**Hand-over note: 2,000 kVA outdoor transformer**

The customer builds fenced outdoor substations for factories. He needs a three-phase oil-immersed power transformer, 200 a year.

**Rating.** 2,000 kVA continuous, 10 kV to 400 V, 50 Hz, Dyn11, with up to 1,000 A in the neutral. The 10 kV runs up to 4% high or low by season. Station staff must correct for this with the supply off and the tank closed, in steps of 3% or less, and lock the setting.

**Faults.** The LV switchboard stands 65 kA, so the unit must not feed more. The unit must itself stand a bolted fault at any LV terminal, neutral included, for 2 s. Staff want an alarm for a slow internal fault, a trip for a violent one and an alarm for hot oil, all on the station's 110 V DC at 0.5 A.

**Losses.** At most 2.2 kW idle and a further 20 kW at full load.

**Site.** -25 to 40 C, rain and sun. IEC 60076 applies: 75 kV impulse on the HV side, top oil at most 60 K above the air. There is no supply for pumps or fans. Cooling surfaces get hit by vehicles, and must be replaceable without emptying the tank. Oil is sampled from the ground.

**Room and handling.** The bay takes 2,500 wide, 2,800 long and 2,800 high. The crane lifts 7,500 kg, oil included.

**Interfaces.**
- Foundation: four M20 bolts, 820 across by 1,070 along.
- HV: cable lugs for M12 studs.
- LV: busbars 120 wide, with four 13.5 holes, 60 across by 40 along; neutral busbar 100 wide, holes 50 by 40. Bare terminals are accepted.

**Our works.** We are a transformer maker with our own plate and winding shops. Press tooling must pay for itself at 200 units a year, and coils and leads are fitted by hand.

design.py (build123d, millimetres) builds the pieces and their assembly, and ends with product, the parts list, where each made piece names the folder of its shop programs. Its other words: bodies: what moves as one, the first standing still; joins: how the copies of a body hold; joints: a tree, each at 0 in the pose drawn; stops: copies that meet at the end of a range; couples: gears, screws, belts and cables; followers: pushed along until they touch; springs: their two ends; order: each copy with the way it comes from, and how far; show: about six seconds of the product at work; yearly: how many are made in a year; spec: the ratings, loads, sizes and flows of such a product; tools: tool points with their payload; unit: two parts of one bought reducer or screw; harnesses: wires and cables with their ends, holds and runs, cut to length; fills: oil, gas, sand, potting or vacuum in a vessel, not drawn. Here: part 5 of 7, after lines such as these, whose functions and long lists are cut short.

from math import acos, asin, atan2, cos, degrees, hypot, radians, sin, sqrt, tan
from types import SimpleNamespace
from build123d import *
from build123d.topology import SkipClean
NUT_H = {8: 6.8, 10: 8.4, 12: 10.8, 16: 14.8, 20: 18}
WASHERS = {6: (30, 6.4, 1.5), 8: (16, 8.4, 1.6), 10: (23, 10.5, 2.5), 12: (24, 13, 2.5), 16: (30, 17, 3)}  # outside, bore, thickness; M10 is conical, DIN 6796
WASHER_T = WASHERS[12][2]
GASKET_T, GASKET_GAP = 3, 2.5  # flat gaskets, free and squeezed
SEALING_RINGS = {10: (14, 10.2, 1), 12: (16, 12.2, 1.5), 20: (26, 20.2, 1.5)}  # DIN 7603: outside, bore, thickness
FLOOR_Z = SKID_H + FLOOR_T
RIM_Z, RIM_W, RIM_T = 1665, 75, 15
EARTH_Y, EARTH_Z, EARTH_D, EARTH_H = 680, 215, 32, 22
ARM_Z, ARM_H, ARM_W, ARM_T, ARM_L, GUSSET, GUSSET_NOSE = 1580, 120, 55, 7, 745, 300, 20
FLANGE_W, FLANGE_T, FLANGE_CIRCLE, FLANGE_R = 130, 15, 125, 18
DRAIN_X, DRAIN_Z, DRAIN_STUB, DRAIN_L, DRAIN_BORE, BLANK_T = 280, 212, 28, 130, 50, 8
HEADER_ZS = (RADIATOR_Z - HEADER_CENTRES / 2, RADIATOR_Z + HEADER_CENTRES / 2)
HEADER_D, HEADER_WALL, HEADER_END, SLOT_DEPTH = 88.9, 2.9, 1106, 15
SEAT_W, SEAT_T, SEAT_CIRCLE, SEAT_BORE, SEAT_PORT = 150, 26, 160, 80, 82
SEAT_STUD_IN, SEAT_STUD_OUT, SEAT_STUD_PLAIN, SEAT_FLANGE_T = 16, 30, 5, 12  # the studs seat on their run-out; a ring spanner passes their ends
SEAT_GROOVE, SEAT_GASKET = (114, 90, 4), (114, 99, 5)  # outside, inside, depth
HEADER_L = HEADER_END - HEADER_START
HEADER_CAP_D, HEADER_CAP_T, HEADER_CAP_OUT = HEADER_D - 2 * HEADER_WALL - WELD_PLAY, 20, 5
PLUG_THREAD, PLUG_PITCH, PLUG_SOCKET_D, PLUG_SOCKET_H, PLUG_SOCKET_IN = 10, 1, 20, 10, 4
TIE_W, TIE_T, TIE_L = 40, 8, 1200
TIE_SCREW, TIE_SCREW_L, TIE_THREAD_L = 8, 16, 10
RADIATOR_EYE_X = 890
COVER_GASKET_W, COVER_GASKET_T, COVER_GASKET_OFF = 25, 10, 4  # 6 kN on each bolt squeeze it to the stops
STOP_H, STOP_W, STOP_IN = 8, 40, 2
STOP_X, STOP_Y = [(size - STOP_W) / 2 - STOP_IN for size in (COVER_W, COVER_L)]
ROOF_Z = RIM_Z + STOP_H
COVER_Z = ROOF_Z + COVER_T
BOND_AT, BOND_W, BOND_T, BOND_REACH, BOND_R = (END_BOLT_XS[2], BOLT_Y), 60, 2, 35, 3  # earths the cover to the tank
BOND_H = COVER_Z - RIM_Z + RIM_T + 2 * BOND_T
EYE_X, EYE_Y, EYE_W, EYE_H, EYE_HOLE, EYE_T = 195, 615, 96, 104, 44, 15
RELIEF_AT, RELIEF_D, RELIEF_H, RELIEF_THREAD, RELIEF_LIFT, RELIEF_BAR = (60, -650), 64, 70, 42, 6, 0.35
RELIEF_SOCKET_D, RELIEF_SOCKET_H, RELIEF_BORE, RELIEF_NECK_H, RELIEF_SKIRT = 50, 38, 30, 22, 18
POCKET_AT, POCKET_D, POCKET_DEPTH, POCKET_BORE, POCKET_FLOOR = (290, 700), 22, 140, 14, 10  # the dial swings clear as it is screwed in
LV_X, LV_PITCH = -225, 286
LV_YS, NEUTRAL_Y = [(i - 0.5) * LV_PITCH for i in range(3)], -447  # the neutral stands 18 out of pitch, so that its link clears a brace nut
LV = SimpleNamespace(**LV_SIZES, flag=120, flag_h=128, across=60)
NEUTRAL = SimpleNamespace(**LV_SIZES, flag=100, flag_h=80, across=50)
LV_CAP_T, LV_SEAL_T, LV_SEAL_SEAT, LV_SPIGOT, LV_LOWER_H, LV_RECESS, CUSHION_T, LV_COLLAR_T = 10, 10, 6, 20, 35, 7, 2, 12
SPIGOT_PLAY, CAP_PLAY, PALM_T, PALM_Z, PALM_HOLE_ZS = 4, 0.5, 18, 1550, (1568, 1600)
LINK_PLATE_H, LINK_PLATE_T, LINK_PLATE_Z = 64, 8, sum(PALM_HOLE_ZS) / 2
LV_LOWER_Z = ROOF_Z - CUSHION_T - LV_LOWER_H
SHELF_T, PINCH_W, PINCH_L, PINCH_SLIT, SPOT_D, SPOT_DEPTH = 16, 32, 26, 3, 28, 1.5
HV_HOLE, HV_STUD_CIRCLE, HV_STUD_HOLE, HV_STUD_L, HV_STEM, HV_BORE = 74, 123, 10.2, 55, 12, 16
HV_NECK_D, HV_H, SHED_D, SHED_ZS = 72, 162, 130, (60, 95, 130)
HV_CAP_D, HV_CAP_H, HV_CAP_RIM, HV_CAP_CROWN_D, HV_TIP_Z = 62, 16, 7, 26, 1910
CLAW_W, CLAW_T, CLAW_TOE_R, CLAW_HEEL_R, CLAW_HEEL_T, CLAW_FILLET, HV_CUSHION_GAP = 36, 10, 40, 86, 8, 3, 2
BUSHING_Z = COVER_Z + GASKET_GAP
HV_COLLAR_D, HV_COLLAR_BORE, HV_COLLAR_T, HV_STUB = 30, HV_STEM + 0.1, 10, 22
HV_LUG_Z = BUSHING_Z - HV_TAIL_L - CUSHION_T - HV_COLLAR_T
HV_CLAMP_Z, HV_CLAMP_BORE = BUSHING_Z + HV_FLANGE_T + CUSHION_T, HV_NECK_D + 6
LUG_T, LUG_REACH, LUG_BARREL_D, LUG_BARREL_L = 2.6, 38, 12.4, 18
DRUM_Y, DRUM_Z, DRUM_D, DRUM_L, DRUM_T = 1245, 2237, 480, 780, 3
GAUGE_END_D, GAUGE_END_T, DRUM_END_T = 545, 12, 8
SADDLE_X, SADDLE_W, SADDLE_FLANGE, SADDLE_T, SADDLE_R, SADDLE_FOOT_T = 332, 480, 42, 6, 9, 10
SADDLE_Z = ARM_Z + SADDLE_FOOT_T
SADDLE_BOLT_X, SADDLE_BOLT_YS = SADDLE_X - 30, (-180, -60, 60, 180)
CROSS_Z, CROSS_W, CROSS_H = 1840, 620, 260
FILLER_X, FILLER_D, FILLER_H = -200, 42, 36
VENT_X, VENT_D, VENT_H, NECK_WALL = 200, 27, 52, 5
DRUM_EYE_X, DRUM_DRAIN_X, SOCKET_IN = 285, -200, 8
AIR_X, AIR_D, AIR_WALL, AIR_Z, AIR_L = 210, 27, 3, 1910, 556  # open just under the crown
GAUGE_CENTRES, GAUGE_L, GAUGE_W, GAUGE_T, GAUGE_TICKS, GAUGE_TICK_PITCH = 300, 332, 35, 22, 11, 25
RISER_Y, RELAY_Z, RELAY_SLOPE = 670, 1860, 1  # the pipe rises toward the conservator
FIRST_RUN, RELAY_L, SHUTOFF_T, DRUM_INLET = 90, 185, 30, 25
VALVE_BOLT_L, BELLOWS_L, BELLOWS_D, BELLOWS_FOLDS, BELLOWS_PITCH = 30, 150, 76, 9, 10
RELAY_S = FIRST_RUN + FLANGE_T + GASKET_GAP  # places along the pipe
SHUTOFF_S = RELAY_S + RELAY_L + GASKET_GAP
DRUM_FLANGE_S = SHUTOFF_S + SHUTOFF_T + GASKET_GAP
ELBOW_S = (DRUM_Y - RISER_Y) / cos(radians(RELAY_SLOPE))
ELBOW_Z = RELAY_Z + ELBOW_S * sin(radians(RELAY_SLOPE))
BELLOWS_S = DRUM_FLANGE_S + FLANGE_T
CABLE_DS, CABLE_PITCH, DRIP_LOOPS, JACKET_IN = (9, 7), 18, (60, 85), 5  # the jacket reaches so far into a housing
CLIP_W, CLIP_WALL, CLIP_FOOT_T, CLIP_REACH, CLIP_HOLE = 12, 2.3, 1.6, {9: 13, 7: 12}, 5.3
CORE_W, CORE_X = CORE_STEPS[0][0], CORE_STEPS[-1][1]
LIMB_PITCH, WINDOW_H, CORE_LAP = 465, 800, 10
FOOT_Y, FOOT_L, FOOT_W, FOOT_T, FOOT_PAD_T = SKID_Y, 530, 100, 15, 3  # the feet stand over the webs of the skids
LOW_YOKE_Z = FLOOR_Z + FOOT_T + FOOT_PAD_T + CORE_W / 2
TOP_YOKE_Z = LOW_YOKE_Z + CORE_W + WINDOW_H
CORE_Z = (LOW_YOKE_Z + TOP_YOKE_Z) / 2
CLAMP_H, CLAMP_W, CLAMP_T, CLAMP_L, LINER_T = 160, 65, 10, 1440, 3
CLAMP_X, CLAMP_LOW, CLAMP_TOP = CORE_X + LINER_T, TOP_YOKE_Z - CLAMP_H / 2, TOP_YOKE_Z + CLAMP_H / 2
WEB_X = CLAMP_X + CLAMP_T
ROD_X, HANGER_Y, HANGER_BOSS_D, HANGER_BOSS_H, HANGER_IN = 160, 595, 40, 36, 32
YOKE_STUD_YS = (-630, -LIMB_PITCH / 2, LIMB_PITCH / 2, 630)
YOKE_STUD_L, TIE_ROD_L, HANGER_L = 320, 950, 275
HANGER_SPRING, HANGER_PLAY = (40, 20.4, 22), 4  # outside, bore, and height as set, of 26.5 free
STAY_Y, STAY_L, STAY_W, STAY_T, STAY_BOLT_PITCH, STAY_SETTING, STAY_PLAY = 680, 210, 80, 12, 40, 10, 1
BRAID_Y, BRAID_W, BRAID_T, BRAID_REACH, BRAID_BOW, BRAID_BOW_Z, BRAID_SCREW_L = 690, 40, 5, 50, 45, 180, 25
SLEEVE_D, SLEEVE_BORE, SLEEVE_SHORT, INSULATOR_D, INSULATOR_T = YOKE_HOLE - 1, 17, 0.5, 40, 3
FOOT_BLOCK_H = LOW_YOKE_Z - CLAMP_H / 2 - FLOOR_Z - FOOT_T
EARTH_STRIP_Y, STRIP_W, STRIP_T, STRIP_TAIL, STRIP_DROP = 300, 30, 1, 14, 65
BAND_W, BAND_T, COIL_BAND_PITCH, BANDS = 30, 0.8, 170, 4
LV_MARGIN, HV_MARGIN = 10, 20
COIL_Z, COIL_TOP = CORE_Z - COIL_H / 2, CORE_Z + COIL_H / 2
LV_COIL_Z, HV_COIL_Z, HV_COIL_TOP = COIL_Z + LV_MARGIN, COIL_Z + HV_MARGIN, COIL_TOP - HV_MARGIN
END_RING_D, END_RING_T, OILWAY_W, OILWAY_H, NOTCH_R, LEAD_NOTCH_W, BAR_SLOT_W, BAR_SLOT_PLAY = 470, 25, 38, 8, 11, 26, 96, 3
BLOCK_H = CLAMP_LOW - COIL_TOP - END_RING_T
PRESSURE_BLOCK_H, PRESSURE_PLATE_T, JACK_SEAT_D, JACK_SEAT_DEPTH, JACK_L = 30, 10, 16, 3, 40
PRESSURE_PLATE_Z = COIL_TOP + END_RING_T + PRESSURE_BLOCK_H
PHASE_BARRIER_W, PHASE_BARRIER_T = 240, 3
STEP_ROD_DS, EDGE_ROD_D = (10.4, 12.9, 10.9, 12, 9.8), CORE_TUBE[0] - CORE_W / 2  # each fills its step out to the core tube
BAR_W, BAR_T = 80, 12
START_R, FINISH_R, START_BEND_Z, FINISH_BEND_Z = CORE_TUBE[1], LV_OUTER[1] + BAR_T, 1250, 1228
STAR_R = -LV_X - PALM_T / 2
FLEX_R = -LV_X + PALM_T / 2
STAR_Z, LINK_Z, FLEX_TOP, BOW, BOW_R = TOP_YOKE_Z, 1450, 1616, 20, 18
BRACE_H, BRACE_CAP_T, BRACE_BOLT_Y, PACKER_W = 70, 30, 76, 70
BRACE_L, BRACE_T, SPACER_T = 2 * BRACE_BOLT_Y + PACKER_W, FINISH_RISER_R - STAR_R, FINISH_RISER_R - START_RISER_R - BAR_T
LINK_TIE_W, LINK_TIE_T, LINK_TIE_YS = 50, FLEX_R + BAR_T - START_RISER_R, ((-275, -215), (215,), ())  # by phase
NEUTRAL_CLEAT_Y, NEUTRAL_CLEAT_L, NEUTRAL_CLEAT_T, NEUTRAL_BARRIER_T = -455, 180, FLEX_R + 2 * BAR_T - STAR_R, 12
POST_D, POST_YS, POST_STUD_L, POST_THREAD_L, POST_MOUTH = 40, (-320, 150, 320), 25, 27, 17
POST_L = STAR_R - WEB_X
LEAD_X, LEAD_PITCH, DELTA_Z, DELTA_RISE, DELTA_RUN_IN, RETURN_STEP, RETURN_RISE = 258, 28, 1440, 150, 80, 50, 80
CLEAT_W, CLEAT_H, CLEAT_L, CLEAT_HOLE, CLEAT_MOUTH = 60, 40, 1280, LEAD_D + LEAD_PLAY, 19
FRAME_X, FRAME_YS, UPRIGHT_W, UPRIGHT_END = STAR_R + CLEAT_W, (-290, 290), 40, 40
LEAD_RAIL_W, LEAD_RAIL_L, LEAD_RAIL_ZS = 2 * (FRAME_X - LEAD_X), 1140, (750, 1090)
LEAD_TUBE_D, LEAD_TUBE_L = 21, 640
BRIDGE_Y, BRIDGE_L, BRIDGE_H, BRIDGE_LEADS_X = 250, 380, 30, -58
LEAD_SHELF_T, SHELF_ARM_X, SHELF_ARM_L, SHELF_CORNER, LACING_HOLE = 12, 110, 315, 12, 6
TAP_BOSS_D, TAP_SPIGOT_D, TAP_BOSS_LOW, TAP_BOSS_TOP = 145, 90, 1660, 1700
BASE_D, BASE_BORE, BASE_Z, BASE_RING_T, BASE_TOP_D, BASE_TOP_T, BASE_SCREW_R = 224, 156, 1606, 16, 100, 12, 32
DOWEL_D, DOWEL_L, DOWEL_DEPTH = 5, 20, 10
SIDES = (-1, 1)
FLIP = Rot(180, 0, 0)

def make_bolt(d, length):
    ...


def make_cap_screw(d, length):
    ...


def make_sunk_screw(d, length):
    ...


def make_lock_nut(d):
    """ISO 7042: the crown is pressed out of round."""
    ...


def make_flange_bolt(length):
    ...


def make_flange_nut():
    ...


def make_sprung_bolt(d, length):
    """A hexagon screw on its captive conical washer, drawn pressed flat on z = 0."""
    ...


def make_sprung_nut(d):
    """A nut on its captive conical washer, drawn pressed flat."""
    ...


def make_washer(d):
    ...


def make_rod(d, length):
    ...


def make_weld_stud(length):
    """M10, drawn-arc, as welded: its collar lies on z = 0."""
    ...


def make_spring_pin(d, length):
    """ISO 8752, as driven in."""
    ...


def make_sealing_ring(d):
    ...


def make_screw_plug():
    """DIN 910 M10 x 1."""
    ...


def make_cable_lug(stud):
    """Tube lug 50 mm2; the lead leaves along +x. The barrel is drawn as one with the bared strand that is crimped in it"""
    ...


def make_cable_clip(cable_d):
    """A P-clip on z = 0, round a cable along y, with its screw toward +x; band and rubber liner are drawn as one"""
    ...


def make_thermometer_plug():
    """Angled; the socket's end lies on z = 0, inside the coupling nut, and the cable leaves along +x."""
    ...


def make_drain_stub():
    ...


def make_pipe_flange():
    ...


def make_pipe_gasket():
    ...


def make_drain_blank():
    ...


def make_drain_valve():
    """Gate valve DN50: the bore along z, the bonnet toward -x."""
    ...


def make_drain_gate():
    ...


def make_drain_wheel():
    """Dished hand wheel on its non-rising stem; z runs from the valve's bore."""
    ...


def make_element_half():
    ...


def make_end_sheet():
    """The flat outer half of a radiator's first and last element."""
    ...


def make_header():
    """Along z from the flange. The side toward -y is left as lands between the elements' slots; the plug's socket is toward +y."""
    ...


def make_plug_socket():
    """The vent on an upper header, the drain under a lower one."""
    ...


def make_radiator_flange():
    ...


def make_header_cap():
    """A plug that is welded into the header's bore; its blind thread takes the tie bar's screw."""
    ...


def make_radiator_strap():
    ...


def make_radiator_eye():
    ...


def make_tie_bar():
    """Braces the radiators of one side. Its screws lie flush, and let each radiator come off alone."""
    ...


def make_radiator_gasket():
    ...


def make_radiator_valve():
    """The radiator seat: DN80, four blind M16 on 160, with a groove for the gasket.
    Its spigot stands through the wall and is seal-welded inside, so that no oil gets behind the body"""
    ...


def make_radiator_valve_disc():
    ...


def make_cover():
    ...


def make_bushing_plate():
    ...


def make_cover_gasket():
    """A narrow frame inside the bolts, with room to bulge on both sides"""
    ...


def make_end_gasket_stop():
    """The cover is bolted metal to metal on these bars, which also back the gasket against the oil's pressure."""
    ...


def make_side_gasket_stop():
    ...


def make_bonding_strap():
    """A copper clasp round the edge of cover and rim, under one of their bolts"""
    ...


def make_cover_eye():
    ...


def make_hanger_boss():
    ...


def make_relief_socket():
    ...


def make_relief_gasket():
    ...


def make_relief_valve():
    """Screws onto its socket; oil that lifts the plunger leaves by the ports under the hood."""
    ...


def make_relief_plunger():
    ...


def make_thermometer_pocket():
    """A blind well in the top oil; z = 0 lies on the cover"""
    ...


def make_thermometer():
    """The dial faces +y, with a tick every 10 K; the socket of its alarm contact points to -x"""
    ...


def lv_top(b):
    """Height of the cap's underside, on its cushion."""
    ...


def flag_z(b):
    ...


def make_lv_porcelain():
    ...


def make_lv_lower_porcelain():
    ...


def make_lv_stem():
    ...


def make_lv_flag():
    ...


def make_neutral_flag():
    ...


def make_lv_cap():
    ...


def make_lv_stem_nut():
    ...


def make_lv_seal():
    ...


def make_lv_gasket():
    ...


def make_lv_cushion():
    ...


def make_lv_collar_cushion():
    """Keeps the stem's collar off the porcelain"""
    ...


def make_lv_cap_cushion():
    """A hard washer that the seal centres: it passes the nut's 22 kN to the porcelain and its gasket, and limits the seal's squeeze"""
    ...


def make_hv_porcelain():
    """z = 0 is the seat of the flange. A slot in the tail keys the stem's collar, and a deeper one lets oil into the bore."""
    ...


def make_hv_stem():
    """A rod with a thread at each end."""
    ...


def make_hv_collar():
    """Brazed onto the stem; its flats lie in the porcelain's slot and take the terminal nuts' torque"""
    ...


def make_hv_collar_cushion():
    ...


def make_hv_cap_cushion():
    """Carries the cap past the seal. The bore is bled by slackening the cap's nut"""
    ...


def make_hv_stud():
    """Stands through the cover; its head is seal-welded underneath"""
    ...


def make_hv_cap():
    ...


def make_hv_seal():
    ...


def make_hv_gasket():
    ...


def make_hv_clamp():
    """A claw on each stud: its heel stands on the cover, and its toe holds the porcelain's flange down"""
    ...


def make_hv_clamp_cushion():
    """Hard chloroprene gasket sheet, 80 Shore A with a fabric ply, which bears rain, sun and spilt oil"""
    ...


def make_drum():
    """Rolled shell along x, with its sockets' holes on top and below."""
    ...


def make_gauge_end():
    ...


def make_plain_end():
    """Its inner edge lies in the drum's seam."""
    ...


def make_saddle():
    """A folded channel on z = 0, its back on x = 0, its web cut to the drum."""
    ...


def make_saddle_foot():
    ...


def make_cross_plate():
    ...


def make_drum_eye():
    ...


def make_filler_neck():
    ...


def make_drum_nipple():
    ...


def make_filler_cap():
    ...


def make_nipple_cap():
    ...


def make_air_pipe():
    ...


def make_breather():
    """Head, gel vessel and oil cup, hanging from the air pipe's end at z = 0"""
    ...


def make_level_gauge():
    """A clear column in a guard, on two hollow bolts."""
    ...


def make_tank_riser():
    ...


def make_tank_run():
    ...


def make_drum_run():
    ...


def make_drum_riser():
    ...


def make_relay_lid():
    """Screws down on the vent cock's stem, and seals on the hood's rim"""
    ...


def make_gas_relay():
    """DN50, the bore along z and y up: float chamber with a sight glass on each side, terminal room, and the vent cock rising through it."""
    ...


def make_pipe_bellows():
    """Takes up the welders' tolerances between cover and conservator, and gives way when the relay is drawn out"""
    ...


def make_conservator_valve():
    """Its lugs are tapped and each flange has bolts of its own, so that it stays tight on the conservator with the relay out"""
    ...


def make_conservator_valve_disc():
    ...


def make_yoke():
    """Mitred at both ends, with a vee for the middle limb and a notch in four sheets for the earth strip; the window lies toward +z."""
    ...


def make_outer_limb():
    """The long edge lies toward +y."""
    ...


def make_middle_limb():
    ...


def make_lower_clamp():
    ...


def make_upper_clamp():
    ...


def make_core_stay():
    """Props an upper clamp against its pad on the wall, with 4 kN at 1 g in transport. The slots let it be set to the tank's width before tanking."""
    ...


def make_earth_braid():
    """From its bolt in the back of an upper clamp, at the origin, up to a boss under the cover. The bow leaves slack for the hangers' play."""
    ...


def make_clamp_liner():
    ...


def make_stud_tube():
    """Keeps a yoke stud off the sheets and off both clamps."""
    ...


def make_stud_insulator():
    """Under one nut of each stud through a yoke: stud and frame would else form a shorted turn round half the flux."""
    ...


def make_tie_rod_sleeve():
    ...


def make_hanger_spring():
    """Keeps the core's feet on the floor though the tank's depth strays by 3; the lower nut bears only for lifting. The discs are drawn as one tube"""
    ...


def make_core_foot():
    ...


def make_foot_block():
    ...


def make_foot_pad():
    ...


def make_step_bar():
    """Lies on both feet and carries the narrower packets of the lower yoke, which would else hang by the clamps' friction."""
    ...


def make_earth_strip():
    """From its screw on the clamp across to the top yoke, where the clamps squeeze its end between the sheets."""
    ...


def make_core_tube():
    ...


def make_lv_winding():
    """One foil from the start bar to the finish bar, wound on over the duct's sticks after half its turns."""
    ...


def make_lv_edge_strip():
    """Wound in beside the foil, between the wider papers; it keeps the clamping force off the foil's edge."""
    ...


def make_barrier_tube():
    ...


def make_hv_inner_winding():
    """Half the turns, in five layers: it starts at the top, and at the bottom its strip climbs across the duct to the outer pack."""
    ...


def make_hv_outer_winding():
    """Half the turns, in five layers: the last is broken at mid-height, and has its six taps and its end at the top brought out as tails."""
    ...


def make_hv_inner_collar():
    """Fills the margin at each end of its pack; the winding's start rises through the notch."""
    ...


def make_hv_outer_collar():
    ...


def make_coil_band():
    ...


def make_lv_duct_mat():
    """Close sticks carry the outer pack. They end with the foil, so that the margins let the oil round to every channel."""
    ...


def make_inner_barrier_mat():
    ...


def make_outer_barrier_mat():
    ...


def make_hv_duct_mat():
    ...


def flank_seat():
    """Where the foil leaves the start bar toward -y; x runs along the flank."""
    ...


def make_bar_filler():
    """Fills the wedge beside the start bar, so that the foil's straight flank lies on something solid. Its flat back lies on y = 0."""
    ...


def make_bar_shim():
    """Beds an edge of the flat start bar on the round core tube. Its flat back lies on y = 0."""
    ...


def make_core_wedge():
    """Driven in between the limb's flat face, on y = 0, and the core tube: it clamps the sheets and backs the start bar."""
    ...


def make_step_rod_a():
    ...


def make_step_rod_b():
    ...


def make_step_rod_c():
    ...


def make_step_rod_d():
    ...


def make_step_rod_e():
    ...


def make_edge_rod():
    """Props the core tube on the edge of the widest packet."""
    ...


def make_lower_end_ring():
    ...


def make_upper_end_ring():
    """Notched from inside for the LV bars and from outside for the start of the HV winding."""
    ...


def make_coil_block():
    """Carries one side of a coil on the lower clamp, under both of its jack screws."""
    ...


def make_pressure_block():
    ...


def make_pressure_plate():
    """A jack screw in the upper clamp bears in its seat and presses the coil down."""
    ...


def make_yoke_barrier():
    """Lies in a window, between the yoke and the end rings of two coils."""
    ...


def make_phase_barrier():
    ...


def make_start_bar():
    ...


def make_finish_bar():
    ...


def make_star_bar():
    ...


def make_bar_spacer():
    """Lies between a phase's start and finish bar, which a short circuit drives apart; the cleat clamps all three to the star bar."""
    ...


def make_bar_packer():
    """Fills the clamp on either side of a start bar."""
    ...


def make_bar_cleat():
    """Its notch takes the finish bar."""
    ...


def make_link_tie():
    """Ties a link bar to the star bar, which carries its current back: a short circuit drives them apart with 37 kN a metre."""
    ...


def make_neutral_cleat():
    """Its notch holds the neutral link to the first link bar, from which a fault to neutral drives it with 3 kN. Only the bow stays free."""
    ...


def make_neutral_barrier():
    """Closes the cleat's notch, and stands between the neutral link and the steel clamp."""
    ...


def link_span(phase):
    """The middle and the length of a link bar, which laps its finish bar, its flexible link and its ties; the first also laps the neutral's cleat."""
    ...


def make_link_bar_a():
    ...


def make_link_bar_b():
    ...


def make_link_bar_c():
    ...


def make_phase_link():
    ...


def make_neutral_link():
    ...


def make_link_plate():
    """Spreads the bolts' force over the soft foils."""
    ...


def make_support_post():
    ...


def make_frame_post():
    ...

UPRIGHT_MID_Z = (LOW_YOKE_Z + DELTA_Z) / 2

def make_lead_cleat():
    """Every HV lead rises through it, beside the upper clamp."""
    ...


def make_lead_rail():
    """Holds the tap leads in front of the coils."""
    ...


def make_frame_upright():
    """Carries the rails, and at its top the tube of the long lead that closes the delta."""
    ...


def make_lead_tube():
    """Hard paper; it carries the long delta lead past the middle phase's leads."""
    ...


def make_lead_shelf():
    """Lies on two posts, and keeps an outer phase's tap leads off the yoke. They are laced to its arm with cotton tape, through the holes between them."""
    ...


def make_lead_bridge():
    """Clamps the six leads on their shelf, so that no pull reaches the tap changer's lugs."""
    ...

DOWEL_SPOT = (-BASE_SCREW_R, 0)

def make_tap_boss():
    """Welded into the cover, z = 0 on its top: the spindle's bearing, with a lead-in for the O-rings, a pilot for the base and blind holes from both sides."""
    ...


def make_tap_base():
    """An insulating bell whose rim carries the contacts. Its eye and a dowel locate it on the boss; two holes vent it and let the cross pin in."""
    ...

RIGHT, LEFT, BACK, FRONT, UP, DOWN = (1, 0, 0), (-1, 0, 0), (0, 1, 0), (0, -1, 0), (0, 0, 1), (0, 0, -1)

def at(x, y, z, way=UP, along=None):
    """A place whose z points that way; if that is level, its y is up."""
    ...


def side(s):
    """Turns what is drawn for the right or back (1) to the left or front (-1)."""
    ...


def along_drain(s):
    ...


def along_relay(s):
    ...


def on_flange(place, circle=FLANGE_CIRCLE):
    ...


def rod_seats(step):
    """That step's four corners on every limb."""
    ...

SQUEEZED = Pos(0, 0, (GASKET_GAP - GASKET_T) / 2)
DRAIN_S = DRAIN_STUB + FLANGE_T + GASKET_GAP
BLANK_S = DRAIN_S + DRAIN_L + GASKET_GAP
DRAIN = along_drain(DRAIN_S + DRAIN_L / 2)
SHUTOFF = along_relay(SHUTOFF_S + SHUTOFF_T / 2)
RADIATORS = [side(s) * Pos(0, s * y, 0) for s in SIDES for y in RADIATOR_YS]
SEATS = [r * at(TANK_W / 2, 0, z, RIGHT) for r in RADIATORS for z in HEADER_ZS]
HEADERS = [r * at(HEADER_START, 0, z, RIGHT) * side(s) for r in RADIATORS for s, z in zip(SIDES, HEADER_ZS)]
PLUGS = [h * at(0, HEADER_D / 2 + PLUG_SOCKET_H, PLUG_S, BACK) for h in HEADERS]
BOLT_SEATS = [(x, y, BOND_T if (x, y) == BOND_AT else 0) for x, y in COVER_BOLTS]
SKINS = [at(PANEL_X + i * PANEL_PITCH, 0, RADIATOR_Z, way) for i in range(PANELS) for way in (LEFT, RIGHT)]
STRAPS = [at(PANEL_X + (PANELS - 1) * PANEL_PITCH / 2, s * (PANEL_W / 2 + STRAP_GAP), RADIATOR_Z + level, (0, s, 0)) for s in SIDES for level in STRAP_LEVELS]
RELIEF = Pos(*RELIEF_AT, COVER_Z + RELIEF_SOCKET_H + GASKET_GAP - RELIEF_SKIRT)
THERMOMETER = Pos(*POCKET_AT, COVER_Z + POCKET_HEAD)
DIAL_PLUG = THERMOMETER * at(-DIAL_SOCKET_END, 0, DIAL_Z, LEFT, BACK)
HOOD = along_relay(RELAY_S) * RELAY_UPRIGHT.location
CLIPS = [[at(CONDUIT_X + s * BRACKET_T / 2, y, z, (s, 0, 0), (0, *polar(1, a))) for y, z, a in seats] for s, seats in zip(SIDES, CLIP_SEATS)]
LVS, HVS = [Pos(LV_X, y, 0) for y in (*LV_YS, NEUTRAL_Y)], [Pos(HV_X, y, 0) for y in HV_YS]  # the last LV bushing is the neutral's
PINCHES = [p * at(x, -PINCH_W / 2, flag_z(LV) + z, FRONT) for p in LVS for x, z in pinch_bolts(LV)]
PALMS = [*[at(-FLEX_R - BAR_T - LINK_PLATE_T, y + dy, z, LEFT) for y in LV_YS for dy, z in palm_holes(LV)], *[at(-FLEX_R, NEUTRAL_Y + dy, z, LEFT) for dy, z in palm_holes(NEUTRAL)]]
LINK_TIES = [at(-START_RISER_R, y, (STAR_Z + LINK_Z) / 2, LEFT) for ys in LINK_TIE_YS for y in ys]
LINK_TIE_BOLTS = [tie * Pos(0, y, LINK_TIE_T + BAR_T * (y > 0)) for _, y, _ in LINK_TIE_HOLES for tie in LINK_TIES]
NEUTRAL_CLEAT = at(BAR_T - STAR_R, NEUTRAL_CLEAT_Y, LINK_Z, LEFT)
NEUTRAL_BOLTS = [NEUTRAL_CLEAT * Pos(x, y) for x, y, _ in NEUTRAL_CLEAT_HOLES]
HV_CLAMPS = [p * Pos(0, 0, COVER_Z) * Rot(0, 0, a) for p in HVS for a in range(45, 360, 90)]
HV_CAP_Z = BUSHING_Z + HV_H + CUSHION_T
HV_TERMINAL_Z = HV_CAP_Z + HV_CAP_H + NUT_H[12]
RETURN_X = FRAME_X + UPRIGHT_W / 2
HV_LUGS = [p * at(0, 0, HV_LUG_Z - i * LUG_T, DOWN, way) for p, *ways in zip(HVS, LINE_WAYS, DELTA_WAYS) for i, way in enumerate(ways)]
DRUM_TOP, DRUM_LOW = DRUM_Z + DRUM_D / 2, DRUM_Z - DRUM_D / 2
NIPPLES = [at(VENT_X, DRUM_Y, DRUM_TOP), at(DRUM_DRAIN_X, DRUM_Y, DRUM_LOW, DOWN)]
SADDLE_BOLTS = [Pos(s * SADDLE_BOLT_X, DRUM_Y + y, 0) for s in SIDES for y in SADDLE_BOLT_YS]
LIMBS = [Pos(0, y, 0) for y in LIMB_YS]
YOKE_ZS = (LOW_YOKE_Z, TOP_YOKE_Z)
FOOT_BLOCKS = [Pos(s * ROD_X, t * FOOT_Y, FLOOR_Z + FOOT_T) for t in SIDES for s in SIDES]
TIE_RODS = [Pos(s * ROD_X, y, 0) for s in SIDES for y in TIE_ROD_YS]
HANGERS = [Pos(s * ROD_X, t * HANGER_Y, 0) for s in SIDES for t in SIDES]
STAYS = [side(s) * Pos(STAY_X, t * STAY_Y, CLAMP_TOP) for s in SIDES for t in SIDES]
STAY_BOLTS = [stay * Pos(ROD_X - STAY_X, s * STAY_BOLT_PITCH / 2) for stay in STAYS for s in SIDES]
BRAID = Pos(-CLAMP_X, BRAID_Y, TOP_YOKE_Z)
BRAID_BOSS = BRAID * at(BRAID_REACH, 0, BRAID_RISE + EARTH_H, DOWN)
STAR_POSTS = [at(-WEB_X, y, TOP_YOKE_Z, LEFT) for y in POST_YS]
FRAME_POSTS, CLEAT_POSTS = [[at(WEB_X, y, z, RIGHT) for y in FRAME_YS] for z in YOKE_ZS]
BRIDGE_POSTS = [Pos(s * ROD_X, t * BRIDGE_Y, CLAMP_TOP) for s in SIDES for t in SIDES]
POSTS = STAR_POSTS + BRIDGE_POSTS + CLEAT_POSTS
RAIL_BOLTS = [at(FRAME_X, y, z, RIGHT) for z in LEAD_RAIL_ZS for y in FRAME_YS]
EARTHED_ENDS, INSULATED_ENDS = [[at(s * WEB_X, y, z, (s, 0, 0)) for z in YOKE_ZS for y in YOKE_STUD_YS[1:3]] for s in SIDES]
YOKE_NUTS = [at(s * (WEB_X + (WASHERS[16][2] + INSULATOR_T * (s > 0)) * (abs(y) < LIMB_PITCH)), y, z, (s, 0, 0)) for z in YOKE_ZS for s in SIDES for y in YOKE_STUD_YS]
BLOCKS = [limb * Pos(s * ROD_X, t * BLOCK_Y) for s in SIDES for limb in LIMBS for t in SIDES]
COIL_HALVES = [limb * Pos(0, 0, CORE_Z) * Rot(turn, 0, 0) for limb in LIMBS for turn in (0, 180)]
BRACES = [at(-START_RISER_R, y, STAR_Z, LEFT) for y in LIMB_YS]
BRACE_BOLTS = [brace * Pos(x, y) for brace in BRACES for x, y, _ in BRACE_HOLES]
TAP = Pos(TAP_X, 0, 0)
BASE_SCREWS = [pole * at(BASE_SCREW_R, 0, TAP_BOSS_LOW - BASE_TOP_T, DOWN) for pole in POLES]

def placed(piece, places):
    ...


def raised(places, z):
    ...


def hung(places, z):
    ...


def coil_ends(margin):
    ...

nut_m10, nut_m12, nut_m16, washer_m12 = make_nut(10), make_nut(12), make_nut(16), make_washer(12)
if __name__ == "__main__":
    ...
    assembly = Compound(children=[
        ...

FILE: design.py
        *placed(make_cable_clip(CABLE_DS[0]), CLIPS[0]),  # Cable clip
        *placed(make_cable_clip(CABLE_DS[1]), CLIPS[1]),  # Small cable clip
        *placed(make_cap_screw(5, 8), [clip * Pos(CLIP_REACH[d], 0, CLIP_FOOT_T) for d, clips in zip(CABLE_DS, CLIPS) for clip in clips]),  # Clip screw

        along_drain(0) * make_drain_stub(),  # Drain stub
        *placed(make_pipe_flange(), [along_drain(DRAIN_STUB), along_relay(FIRST_RUN), along_relay(DRUM_FLANGE_S)]),  # Pipe flange
        *placed(make_pipe_gasket(), raised([along_drain(DRAIN_S), along_drain(BLANK_S), *map(along_relay, (RELAY_S, SHUTOFF_S, DRUM_FLANGE_S))], -(GASKET_GAP + GASKET_T) / 2)),  # Pipe gasket
        DRAIN * make_drain_valve(),  # Drain valve
        DRAIN * make_drain_gate(),  # Drain gate
        DRAIN * Rot(0, -90, 0) * make_drain_wheel(),  # Drain wheel
        *placed(make_bolt(12, 45), on_flange(along_drain(DRAIN_S + FLANGE_T))),  # Drain bolt
        *placed(nut_m12, hung(on_flange(along_drain(0)), DRAIN_STUB)),  # Drain nut
        along_drain(BLANK_S) * make_drain_blank(),  # Drain blank
        *placed(make_bolt(12, 40), on_flange(along_drain(BLANK_S + BLANK_T))),  # Blank bolt
        *placed(nut_m12, hung(on_flange(DRAIN), DRAIN_L / 2 - FLANGE_T)),  # Blank nut

        *placed(make_radiator_valve(), SEATS),  # Radiator valve
        *placed(make_radiator_valve_disc(), raised(SEATS, SEAT_T / 2)),  # Radiator valve disc
        *placed(make_radiator_gasket(), raised(SEATS, SEAT_T - SEAT_GROOVE[2])),  # Radiator gasket
        *placed(make_rod(16, SEAT_STUD_IN + SEAT_STUD_OUT), [p for seat in raised(SEATS, SEAT_T + SEAT_STUD_OUT) for p in on_flange(seat, SEAT_CIRCLE)]),  # Radiator stud
        *placed(nut_m16, [p for seat in raised(SEATS, SEAT_T + SEAT_FLANGE_T) for p in on_flange(seat, SEAT_CIRCLE)]),  # Radiator nut
        *placed(make_radiator_flange(), raised(SEATS, SEAT_T)),  # Radiator flange
        *placed(make_header(), HEADERS),  # Header
        *placed(make_header_cap(), raised(HEADERS, HEADER_L + HEADER_CAP_OUT - HEADER_CAP_T)),  # Header cap
        *placed(make_plug_socket(), raised(PLUGS, -PLUG_SOCKET_H - PLUG_SOCKET_IN)),  # Plug socket
        *placed(make_sealing_ring(PLUG_THREAD), PLUGS),  # Plug ring
        *placed(make_screw_plug(), raised(PLUGS, SEALING_RINGS[PLUG_THREAD][2])),  # Header plug
        *placed(make_element_half(), [r * skin for r in RADIATORS for skin in SKINS[1:-1]]),  # Element half
        *placed(make_end_sheet(), [r * skin for r in RADIATORS for skin in (SKINS[0], SKINS[-1])]),  # End sheet
        *placed(make_radiator_strap(), [r * strap for r in RADIATORS for strap in STRAPS]),  # Radiator strap
        *placed(make_radiator_eye(), [r * at(RADIATOR_EYE_X, 0, HEADER_ZS[1] + HEADER_D / 2, RIGHT) for r in RADIATORS]),  # Radiator eye
        *placed(make_tie_bar(), [side(s) * at(HEADER_END + HEADER_CAP_OUT, 0, z, RIGHT) for s in SIDES for z in HEADER_ZS]),  # Tie bar
        *placed(make_sunk_screw(TIE_SCREW, TIE_SCREW_L), raised(HEADERS, HEADER_L + HEADER_CAP_OUT + TIE_T)),  # Tie bar screw

        Pos(0, 0, RIM_Z + (STOP_H - COVER_GASKET_T) / 2) * make_cover_gasket(),  # Cover gasket
        *placed(make_end_gasket_stop(), [side(s) * Pos(0, STOP_Y, RIM_Z) for s in SIDES]),  # End gasket stop
        *placed(make_side_gasket_stop(), [side(s) * Pos(STOP_X, 0, RIM_Z) for s in SIDES]),  # Side gasket stop
        Pos(0, 0, ROOF_Z) * make_cover(),  # Cover
        Pos(*BOND_AT, COVER_Z + BOND_T - BOND_H / 2) * make_bonding_strap(),  # Bonding strap
        *placed(make_flange_bolt(55), [Pos(x, y, COVER_Z + t) for x, y, t in BOLT_SEATS]),  # Cover bolt
        *placed(make_flange_nut(), [at(x, y, RIM_Z - RIM_T - t, DOWN) for x, y, t in BOLT_SEATS]),  # Cover nut
        Pos(LV_X, 0, ROOF_Z) * make_bushing_plate(),  # Bushing plate
        *placed(make_cover_eye(), [at(s * EYE_X, t * EYE_Y, COVER_Z, FRONT) for t in SIDES for s in SIDES]),  # Cover eye
        *placed(make_hanger_boss(), hung(HANGERS, ROOF_Z)),  # Hanger boss
        Pos(*RELIEF_AT, COVER_Z) * make_relief_socket(),  # Relief socket
        Pos(*RELIEF_AT, COVER_Z + RELIEF_SOCKET_H) * SQUEEZED * make_relief_gasket(),  # Relief gasket
        RELIEF * make_relief_valve(),  # Relief valve
        RELIEF * make_relief_plunger(),  # Relief plunger
        Pos(*POCKET_AT, COVER_Z) * make_thermometer_pocket(),  # Thermometer pocket
        THERMOMETER * make_thermometer(),  # Thermometer
        DIAL_PLUG * make_thermometer_plug(),  # Thermometer plug

        *placed(make_lv_gasket(), raised([p * SQUEEZED for p in LVS], COVER_Z)),  # LV gasket
        *placed(make_lv_porcelain(), raised(LVS, BUSHING_Z)),  # LV porcelain
        *placed(make_lv_cushion(), raised(LVS, ROOF_Z - CUSHION_T)),  # LV cushion
        *placed(make_lv_lower_porcelain(), raised(LVS, LV_LOWER_Z)),  # LV lower porcelain
        *placed(make_lv_collar_cushion(), raised(LVS, LV_LOWER_Z - CUSHION_T)),  # LV collar cushion
        *placed(make_lv_stem(), raised(LVS, PALM_Z)),  # LV stem
        *placed(make_lv_seal(), raised(LVS, BUSHING_Z + LV.height - LV_SEAL_SEAT)),  # LV seal
        *placed(make_lv_cap_cushion(), raised(LVS, BUSHING_Z + LV.height)),  # LV cap cushion
        *placed(make_lv_cap(), raised(LVS, lv_top(LV))),  # LV cap
        *placed(make_lv_stem_nut(), raised(LVS, lv_top(LV) + LV_CAP_T)),  # LV stem nut
        *placed(make_lv_flag(), raised(LVS[:3], flag_z(LV))),  # LV flag
        LVS[3] * Pos(0, 0, flag_z(NEUTRAL)) * make_neutral_flag(),  # Neutral flag
        *placed(make_washer(10), PINCHES + hung(PINCHES, -PINCH_W)),  # Pinch washer
        *placed(make_bolt(10, 50), raised(PINCHES, WASHERS[10][2])),  # Pinch bolt
        *placed(nut_m10, hung(PINCHES, -PINCH_W - WASHERS[10][2])),  # Pinch nut

        *placed(make_hv_stud(), [p for hv in raised(HVS, ROOF_Z) for p in on_flange(hv, HV_STUD_CIRCLE)]),  # HV stud
        *placed(make_hv_gasket(), raised([p * SQUEEZED for p in HVS], COVER_Z)),  # HV gasket
        *placed(make_hv_porcelain(), raised(HVS, BUSHING_Z)),  # HV porcelain
        *placed(make_hv_clamp_cushion(), [p * Pos(0, 0, HV_CLAMP_Z - CUSHION_T) * side(s) for s in SIDES for p in HVS]),  # HV clamp cushion
        *placed(make_hv_clamp(), HV_CLAMPS),  # HV clamp
        *placed(nut_m10, [p for hv in raised(HVS, HV_CLAMP_Z + CLAW_T) for p in on_flange(hv, HV_STUD_CIRCLE)]),  # HV clamp nut
        *placed(make_hv_stem(), raised(HVS, HV_LUG_Z - HV_STUB)),  # HV stem
        *placed(make_hv_collar(), raised(HVS, HV_LUG_Z)),  # HV collar
        *placed(make_hv_collar_cushion(), raised(HVS, HV_LUG_Z + HV_COLLAR_T)),  # HV collar cushion
        *placed(make_hv_seal(), raised(HVS, BUSHING_Z + HV_H - LV_SEAL_SEAT)),  # HV seal
        *placed(make_hv_cap_cushion(), raised(HVS, BUSHING_Z + HV_H)),  # HV cap cushion
        *placed(make_hv_cap(), raised(HVS, HV_CAP_Z)),  # HV cap
        *placed(nut_m12, raised(HVS, HV_CAP_Z + HV_CAP_H)),  # HV cap nut
        *placed(washer_m12, raised(HVS, HV_TERMINAL_Z) + raised(HVS, HV_TERMINAL_Z + WASHER_T)),  # HV terminal washer
        *placed(nut_m12, raised(HVS, HV_TERMINAL_Z + 2 * WASHER_T) + raised(HVS, HV_TERMINAL_Z + 2 * WASHER_T + NUT_H[12])),  # HV terminal nut
        *placed(make_cable_lug(HV_STEM), HV_LUGS),  # Lead lug
        *placed(make_sprung_nut(HV_STEM), hung(HVS, HV_LUG_Z - 2 * LUG_T)),  # Lug nut

        Pos(0, DRUM_Y, DRUM_Z) * make_drum(),  # Drum
        at(-DRUM_L / 2, DRUM_Y, DRUM_Z, LEFT) * make_gauge_end(),  # Gauge end
        at(DRUM_L / 2, DRUM_Y, DRUM_Z, RIGHT) * make_plain_end(),  # Plain end
        *placed(make_sealing_ring(12), [at(-DRUM_L / 2 - GAUGE_END_T, DRUM_Y, DRUM_Z + s * GAUGE_CENTRES / 2, LEFT) for s in SIDES]),  # Gauge ring
        at(-DRUM_L / 2 - GAUGE_END_T - SEALING_RINGS[12][2], DRUM_Y, DRUM_Z, LEFT) * make_level_gauge(),  # Level gauge
        *placed(make_saddle(), [Pos(s * SADDLE_X, DRUM_Y, SADDLE_Z) * side(-s) for s in SIDES]),  # Saddle
        *placed(make_saddle_foot(), [Pos(s * SADDLE_BOLT_X, DRUM_Y, ARM_Z) for s in SIDES]),  # Saddle foot
        at(0, DRUM_Y + SADDLE_W / 2, CROSS_Z + CROSS_H / 2, BACK) * make_cross_plate(),  # Cross plate
        *placed(make_bolt(12, 35), raised(SADDLE_BOLTS, SADDLE_Z)),  # Saddle bolt
        *placed(nut_m12, hung(SADDLE_BOLTS, ARM_Z - ARM_T)),  # Saddle nut
        *placed(make_drum_eye(), [at(s * DRUM_EYE_X, DRUM_Y, DRUM_TOP, RIGHT) for s in SIDES]),  # Drum eye
        Pos(FILLER_X, DRUM_Y, DRUM_TOP - SOCKET_IN) * make_filler_neck(),  # Filler neck
        Pos(FILLER_X, DRUM_Y, DRUM_TOP + FILLER_H) * make_filler_cap(),  # Filler cap
        *placed(make_drum_nipple(), raised(NIPPLES, -DRUM_T)),  # Drum nipple
        *placed(make_nipple_cap(), raised(NIPPLES, VENT_H)),  # Nipple cap
        at(AIR_X, DRUM_Y, AIR_Z + AIR_L, DOWN) * make_air_pipe(),  # Air pipe
        Pos(AIR_X, DRUM_Y, AIR_Z) * make_breather(),  # Breather
        at(0, RISER_Y, RELAY_Z, DOWN, LEFT) * make_tank_riser(),  # Tank riser
        along_relay(0) * side(-1) * make_tank_run(),  # Tank run
        along_relay(ELBOW_S) * Rot(0, 180, 0) * make_drum_run(),  # Drum run
        along_relay(BELLOWS_S) * make_pipe_bellows(),  # Pipe bellows
        at(0, DRUM_Y, ELBOW_Z, UP, LEFT) * make_drum_riser(),  # Drum riser
        along_relay(RELAY_S) * make_gas_relay(),  # Gas relay
        HOOD * make_relay_lid(),  # Relay lid
        along_relay(SHUTOFF_S) * make_conservator_valve(),  # Conservator valve
        SHUTOFF * make_conservator_valve_disc(),  # Conservator valve disc
        *placed(make_bolt(12, 50), hung(on_flange(along_relay(0)), FIRST_RUN)),  # Relay bolt
        *placed(make_bolt(12, VALVE_BOLT_L), on_flange(along_relay(BELLOWS_S)) + hung(on_flange(along_relay(RELAY_S)), RELAY_L - FLANGE_T)),  # Valve bolt
        *placed(nut_m12, on_flange(along_relay(RELAY_S + FLANGE_T))),  # Relay nut

        *placed(make_core_foot(), [Pos(0, t * FOOT_Y, FLOOR_Z) for t in SIDES]),  # Core foot
        *placed(make_foot_block(), FOOT_BLOCKS),  # Foot block
        *placed(make_foot_pad(), [Pos(0, t * FOOT_Y, FLOOR_Z + FOOT_T) for t in SIDES]),  # Foot pad
        *placed(make_step_bar(), [side(s) * Pos(0, 0, LOW_YOKE_Z - CORE_W / 2) for s in SIDES]),  # Step bar
        *placed(make_bolt(16, 35), raised(FOOT_BLOCKS, FOOT_BLOCK_H + CLAMP_T)),  # Foot bolt

        *placed(make_yoke(), [Pos(0, 0, LOW_YOKE_Z), Pos(0, 0, TOP_YOKE_Z) * FLIP]),  # Yoke
        *placed(make_outer_limb(), [side(s) * Pos(0, LIMB_PITCH, CORE_Z) for s in SIDES]),  # Outer limb
        Pos(0, 0, CORE_Z) * make_middle_limb(),  # Middle limb
        *placed(make_clamp_liner(), [side(s) * at(CORE_X, 0, z, RIGHT) for z in YOKE_ZS for s in SIDES]),  # Clamp liner
        *placed(make_lower_clamp(), [side(s) * Pos(CLAMP_X, 0, LOW_YOKE_Z) for s in SIDES]),  # Lower clamp
        *placed(make_upper_clamp(), [side(s) * Pos(CLAMP_X, 0, TOP_YOKE_Z) * FLIP for s in SIDES]),  # Upper clamp
        *placed(make_stud_tube(), hung(EARTHED_ENDS, -SLEEVE_SHORT)),  # Stud tube
        *placed(make_rod(16, YOKE_STUD_L), [at(YOKE_STUD_L / 2, y, z, RIGHT) for z in YOKE_ZS for y in YOKE_STUD_YS]),  # Yoke stud
        *placed(make_stud_insulator(), INSULATED_ENDS),  # Stud insulator
        *placed(make_washer(16), EARTHED_ENDS + raised(INSULATED_ENDS, INSULATOR_T)),  # Yoke washer
        *placed(make_lock_nut(16), YOKE_NUTS),  # Yoke nut
        *placed(make_rod(16, TIE_ROD_L), raised(TIE_RODS, CORE_Z + TIE_ROD_L / 2)),  # Tie rod
        *placed(make_tie_rod_sleeve(), raised(TIE_RODS, LOW_YOKE_Z + CLAMP_H / 2)),  # Tie rod sleeve
        *placed(make_lock_nut(16), hung(TIE_RODS, LOW_YOKE_Z + CLAMP_H / 2 - CLAMP_T) + raised(TIE_RODS, CLAMP_LOW + CLAMP_T)),  # Tie rod nut
        *placed(make_rod(20, HANGER_L), raised(HANGERS, ROOF_Z - HANGER_BOSS_H + HANGER_IN)),  # Hanger rod
        *placed(make_hanger_spring(), raised(HANGERS, CLAMP_TOP)),  # Hanger spring
        *placed(make_lock_nut(20), raised(HANGERS, CLAMP_TOP + HANGER_SPRING[2]) + hung(HANGERS, CLAMP_TOP - CLAMP_T - HANGER_PLAY)),  # Hanger nut
        Pos(ROD_X, EARTH_STRIP_Y, CLAMP_TOP) * make_earth_strip(),  # Earth strip
        Pos(ROD_X, EARTH_STRIP_Y, CLAMP_TOP + STRIP_T) * make_bolt(8, 12),  # Earth strip bolt
        BRAID * make_earth_braid(),  # Earth braid
        BRAID * at(BRAID_T, 0, 0, RIGHT) * make_flange_bolt(40),  # Braid bolt
        BRAID * at(-CLAMP_T, 0, 0, LEFT) * make_sprung_nut(12),  # Braid nut
        BRAID_BOSS * Pos(0, 0, EARTH_H + BRAID_T) * make_sprung_bolt(12, BRAID_SCREW_L),  # Braid screw
        *placed(make_core_stay(), STAYS),  # Core stay
        *placed(make_flange_bolt(40), raised(STAY_BOLTS, STAY_T)),  # Stay bolt
        *placed(make_sprung_nut(12), hung(STAY_BOLTS, -CLAMP_T)),  # Stay nut

        *placed(make_core_wedge(), [limb * side(s) * Pos(CORE_X, 0, CORE_Z) * Rot(0, 0, -90) for limb in LIMBS for s in SIDES]),  # Core wedge
        *placed(make_step_rod_a(), rod_seats(0)),  # Step rod A
        *placed(make_step_rod_b(), rod_seats(1)),  # Step rod B
        *placed(make_step_rod_c(), rod_seats(2)),  # Step rod C
        *placed(make_step_rod_d(), rod_seats(3)),  # Step rod D
        *placed(make_step_rod_e(), rod_seats(4)),  # Step rod E
        *placed(make_edge_rod(), [limb * Pos(0, s * (CORE_W + EDGE_ROD_D) / 2, COIL_Z) for limb in LIMBS for s in SIDES]),  # Edge rod
        *placed(make_core_tube(), raised(LIMBS, COIL_Z)),  # Core tube
        *placed(make_bar_shim(), [half * Pos(-START_R, BAR_W / 2) * Rot(0, 0, -90) for half in COIL_HALVES]),  # Bar shim
        *placed(make_bar_filler(), [half * flank_seat() for half in COIL_HALVES]),  # Bar filler
        *placed(make_lv_winding(), raised(LIMBS, LV_COIL_Z)),  # LV winding
        *placed(make_lv_edge_strip(), coil_ends(LV_MARGIN)),  # LV edge strip
        *placed(make_barrier_tube(), raised(LIMBS, COIL_Z)),  # Barrier tube
        *placed(make_hv_inner_winding(), raised(LIMBS, HV_COIL_Z)),  # HV inner winding
        *placed(make_hv_inner_collar(), coil_ends(HV_MARGIN)),  # HV inner collar
        *placed(make_hv_outer_winding(), raised(LIMBS, HV_COIL_Z)),  # HV outer winding
        *placed(make_hv_outer_collar(), coil_ends(HV_MARGIN)),  # HV outer collar
        *placed(make_lv_duct_mat(), raised(LIMBS, CORE_Z)),  # LV duct mat
        *placed(make_inner_barrier_mat(), raised(LIMBS, CORE_Z)),  # Inner barrier mat
        *placed(make_outer_barrier_mat(), raised(LIMBS, CORE_Z)),  # Outer barrier mat
        *placed(make_hv_duct_mat(), raised(LIMBS, CORE_Z)),  # HV duct mat
        *placed(make_coil_band(), [limb * Pos(0, 0, CORE_Z - BAND_W / 2 + (i - (BANDS - 1) / 2) * COIL_BAND_PITCH) for limb in LIMBS for i in range(BANDS)]),  # Coil band
        *placed(make_lower_end_ring(), hung(LIMBS, COIL_Z)),  # Lower end ring
        *placed(make_upper_end_ring(), raised(LIMBS, COIL_TOP)),  # Upper end ring
        *placed(make_coil_block(), [limb * Pos(s * ROD_X, 0, COIL_Z - END_RING_T - BLOCK_H) for s in SIDES for limb in LIMBS]),  # Coil block
        *placed(make_pressure_block(), raised(BLOCKS, COIL_TOP + END_RING_T)),  # Pressure block
        *placed(make_pressure_plate(), raised(BLOCKS, PRESSURE_PLATE_Z)),  # Pressure plate
        *placed(make_bolt(12, JACK_L), raised(BLOCKS, PRESSURE_PLATE_Z + PRESSURE_PLATE_T - JACK_SEAT_DEPTH + JACK_L)),  # Jack screw
        *placed(nut_m12, raised(BLOCKS, CLAMP_LOW + CLAMP_T)),  # Jack nut
        *placed(make_yoke_barrier(), [at(0, s * LIMB_PITCH / 2, CORE_Z + t * WINDOW_H / 2, (0, 0, -t)) for t in SIDES for s in SIDES]),  # Yoke barrier
        *placed(make_phase_barrier(), [at(0, (s * LIMB_PITCH - PHASE_BARRIER_T) / 2, CORE_Z, BACK) for s in SIDES]),  # Phase barrier

        *placed(make_start_bar(), [limb * Pos(-START_R, 0, LV_COIL_Z) for limb in LIMBS]),  # Start bar
        *placed(make_finish_bar(), [limb * Pos(-FINISH_R, 0, LV_COIL_Z) for limb in LIMBS]),  # Finish bar
        at(-STAR_R, 0, STAR_Z, LEFT) * make_star_bar(),  # Star bar
        *placed(make_bar_packer(), BRACE_BOLTS),  # Bar packer
        *placed(make_bar_spacer(), raised(BRACES, BAR_T)),  # Bar spacer
        *placed(make_bar_cleat(), raised(BRACES, BRACE_T - BAR_T)),  # Bar cleat
        *placed(make_flange_bolt(100), raised(BRACE_BOLTS, BRACE_T + BRACE_CAP_T)),  # Brace bolt
        *placed(make_sprung_nut(12), hung(BRACE_BOLTS, -BAR_T)),  # Brace nut
        at(-FLEX_R - BAR_T, link_span(0)[0], LINK_Z, LEFT) * make_link_bar_a(),  # Link bar A
        at(-FLEX_R - BAR_T, link_span(1)[0], LINK_Z, LEFT) * make_link_bar_b(),  # Link bar B
        at(-FLEX_R - BAR_T, link_span(2)[0], LINK_Z, LEFT) * make_link_bar_c(),  # Link bar C
        *placed(make_phase_link(), [at(-FLEX_R, y, LINK_Z - BAR_W / 2, LEFT) for y in LV_YS]),  # Phase link
        at(-STAR_R, NEUTRAL_Y, STAR_Z - BAR_W / 2, RIGHT) * make_neutral_link(),  # Neutral link
        *placed(make_link_plate(), [*[at(-FLEX_R - BAR_T, y, LINK_PLATE_Z, LEFT) for y in LV_YS], at(BAR_T - STAR_R, NEUTRAL_Y, LINK_PLATE_Z, RIGHT)]),  # Link plate
        *placed(make_flange_bolt(55), PALMS),  # Palm bolt
        *placed(make_sprung_nut(12), hung(PALMS, -PALM_T - BAR_T - LINK_PLATE_T)),  # Palm nut
        *placed(make_link_tie(), LINK_TIES),  # Link tie
        *placed(make_flange_bolt(50), LINK_TIE_BOLTS),  # Link tie bolt
        *placed(make_sprung_nut(12), hung(LINK_TIE_BOLTS, -LINK_TIE_T - BAR_T)),  # Link tie nut
        NEUTRAL_CLEAT * make_neutral_cleat(),  # Neutral cleat
        NEUTRAL_CLEAT * Pos(0, 0, -NEUTRAL_BARRIER_T) * make_neutral_barrier(),  # Neutral barrier
        *placed(make_flange_bolt(90), raised(NEUTRAL_BOLTS, NEUTRAL_CLEAT_T + BAR_T)),  # Neutral cleat bolt
        *placed(make_sprung_nut(12), hung(NEUTRAL_BOLTS, -NEUTRAL_BARRIER_T)),  # Neutral cleat nut
        *placed(make_weld_stud(POST_STUD_L), POSTS + FRAME_POSTS),  # Post stud
        *placed(make_support_post(), POSTS),  # Support post
        *placed(make_frame_post(), FRAME_POSTS),  # Frame post
        *placed(make_bolt(10, 35), raised(STAR_POSTS, POST_L + BAR_T)),  # Star bar bolt
        Pos(STAR_R + CLEAT_W / 2, 0, TOP_YOKE_Z) * make_lead_cleat(),  # Lead cleat
        *placed(make_frame_upright(), [at(FRAME_X + UPRIGHT_W / 2, y, UPRIGHT_MID_Z, FRONT) for y in FRAME_YS]),  # Frame upright
        *placed(make_lead_rail(), [Pos(LEAD_X, 0, z) for z in LEAD_RAIL_ZS]),  # Lead rail
        *placed(make_bolt(10, 90), raised(RAIL_BOLTS, UPRIGHT_W)),  # Lead rail bolt
        *placed(nut_m10, hung(RAIL_BOLTS, -LEAD_RAIL_W)),  # Lead rail nut
        *placed(make_bolt(10, 60), raised(FRAME_POSTS, FRAME_X + UPRIGHT_W - WEB_X)),  # Frame bolt
        *placed(make_bolt(10, 120), raised(CLEAT_POSTS, FRAME_X + UPRIGHT_W - WEB_X)),  # Cleat bolt
        at(RETURN_X, -LEAD_TUBE_L / 2, DELTA_Z, BACK) * make_lead_tube(),  # Lead tube
        *placed(make_lead_shelf(), [at(0, s * BRIDGE_Y, CLAMP_TOP + POST_L + LEAD_SHELF_T / 2, (0, 0, s)) for s in SIDES]),  # Lead shelf
        *placed(make_lead_bridge(), [Pos(0, s * BRIDGE_Y, CLAMP_TOP + POST_L + LEAD_SHELF_T) for s in SIDES]),  # Lead bridge
        *placed(make_bolt(10, 60), raised(BRIDGE_POSTS, POST_L + LEAD_SHELF_T + BRIDGE_H)),  # Bridge bolt

        TAP * Pos(0, 0, COVER_Z) * make_tap_boss(),  # Tap boss
        TAP * Pos(0, 0, BASE_Z) * make_tap_base(),  # Tap base
        TAP * Pos(*DOWEL_SPOT, TAP_BOSS_LOW - BASE_TOP_T) * make_spring_pin(DOWEL_D, DOWEL_L),  # Tap base dowel
        *placed(make_washer(8), BASE_SCREWS),  # Tap base washer
        *placed(make_cap_screw(8, 25), raised(BASE_SCREWS, WASHERS[8][2])),  # Tap base screw
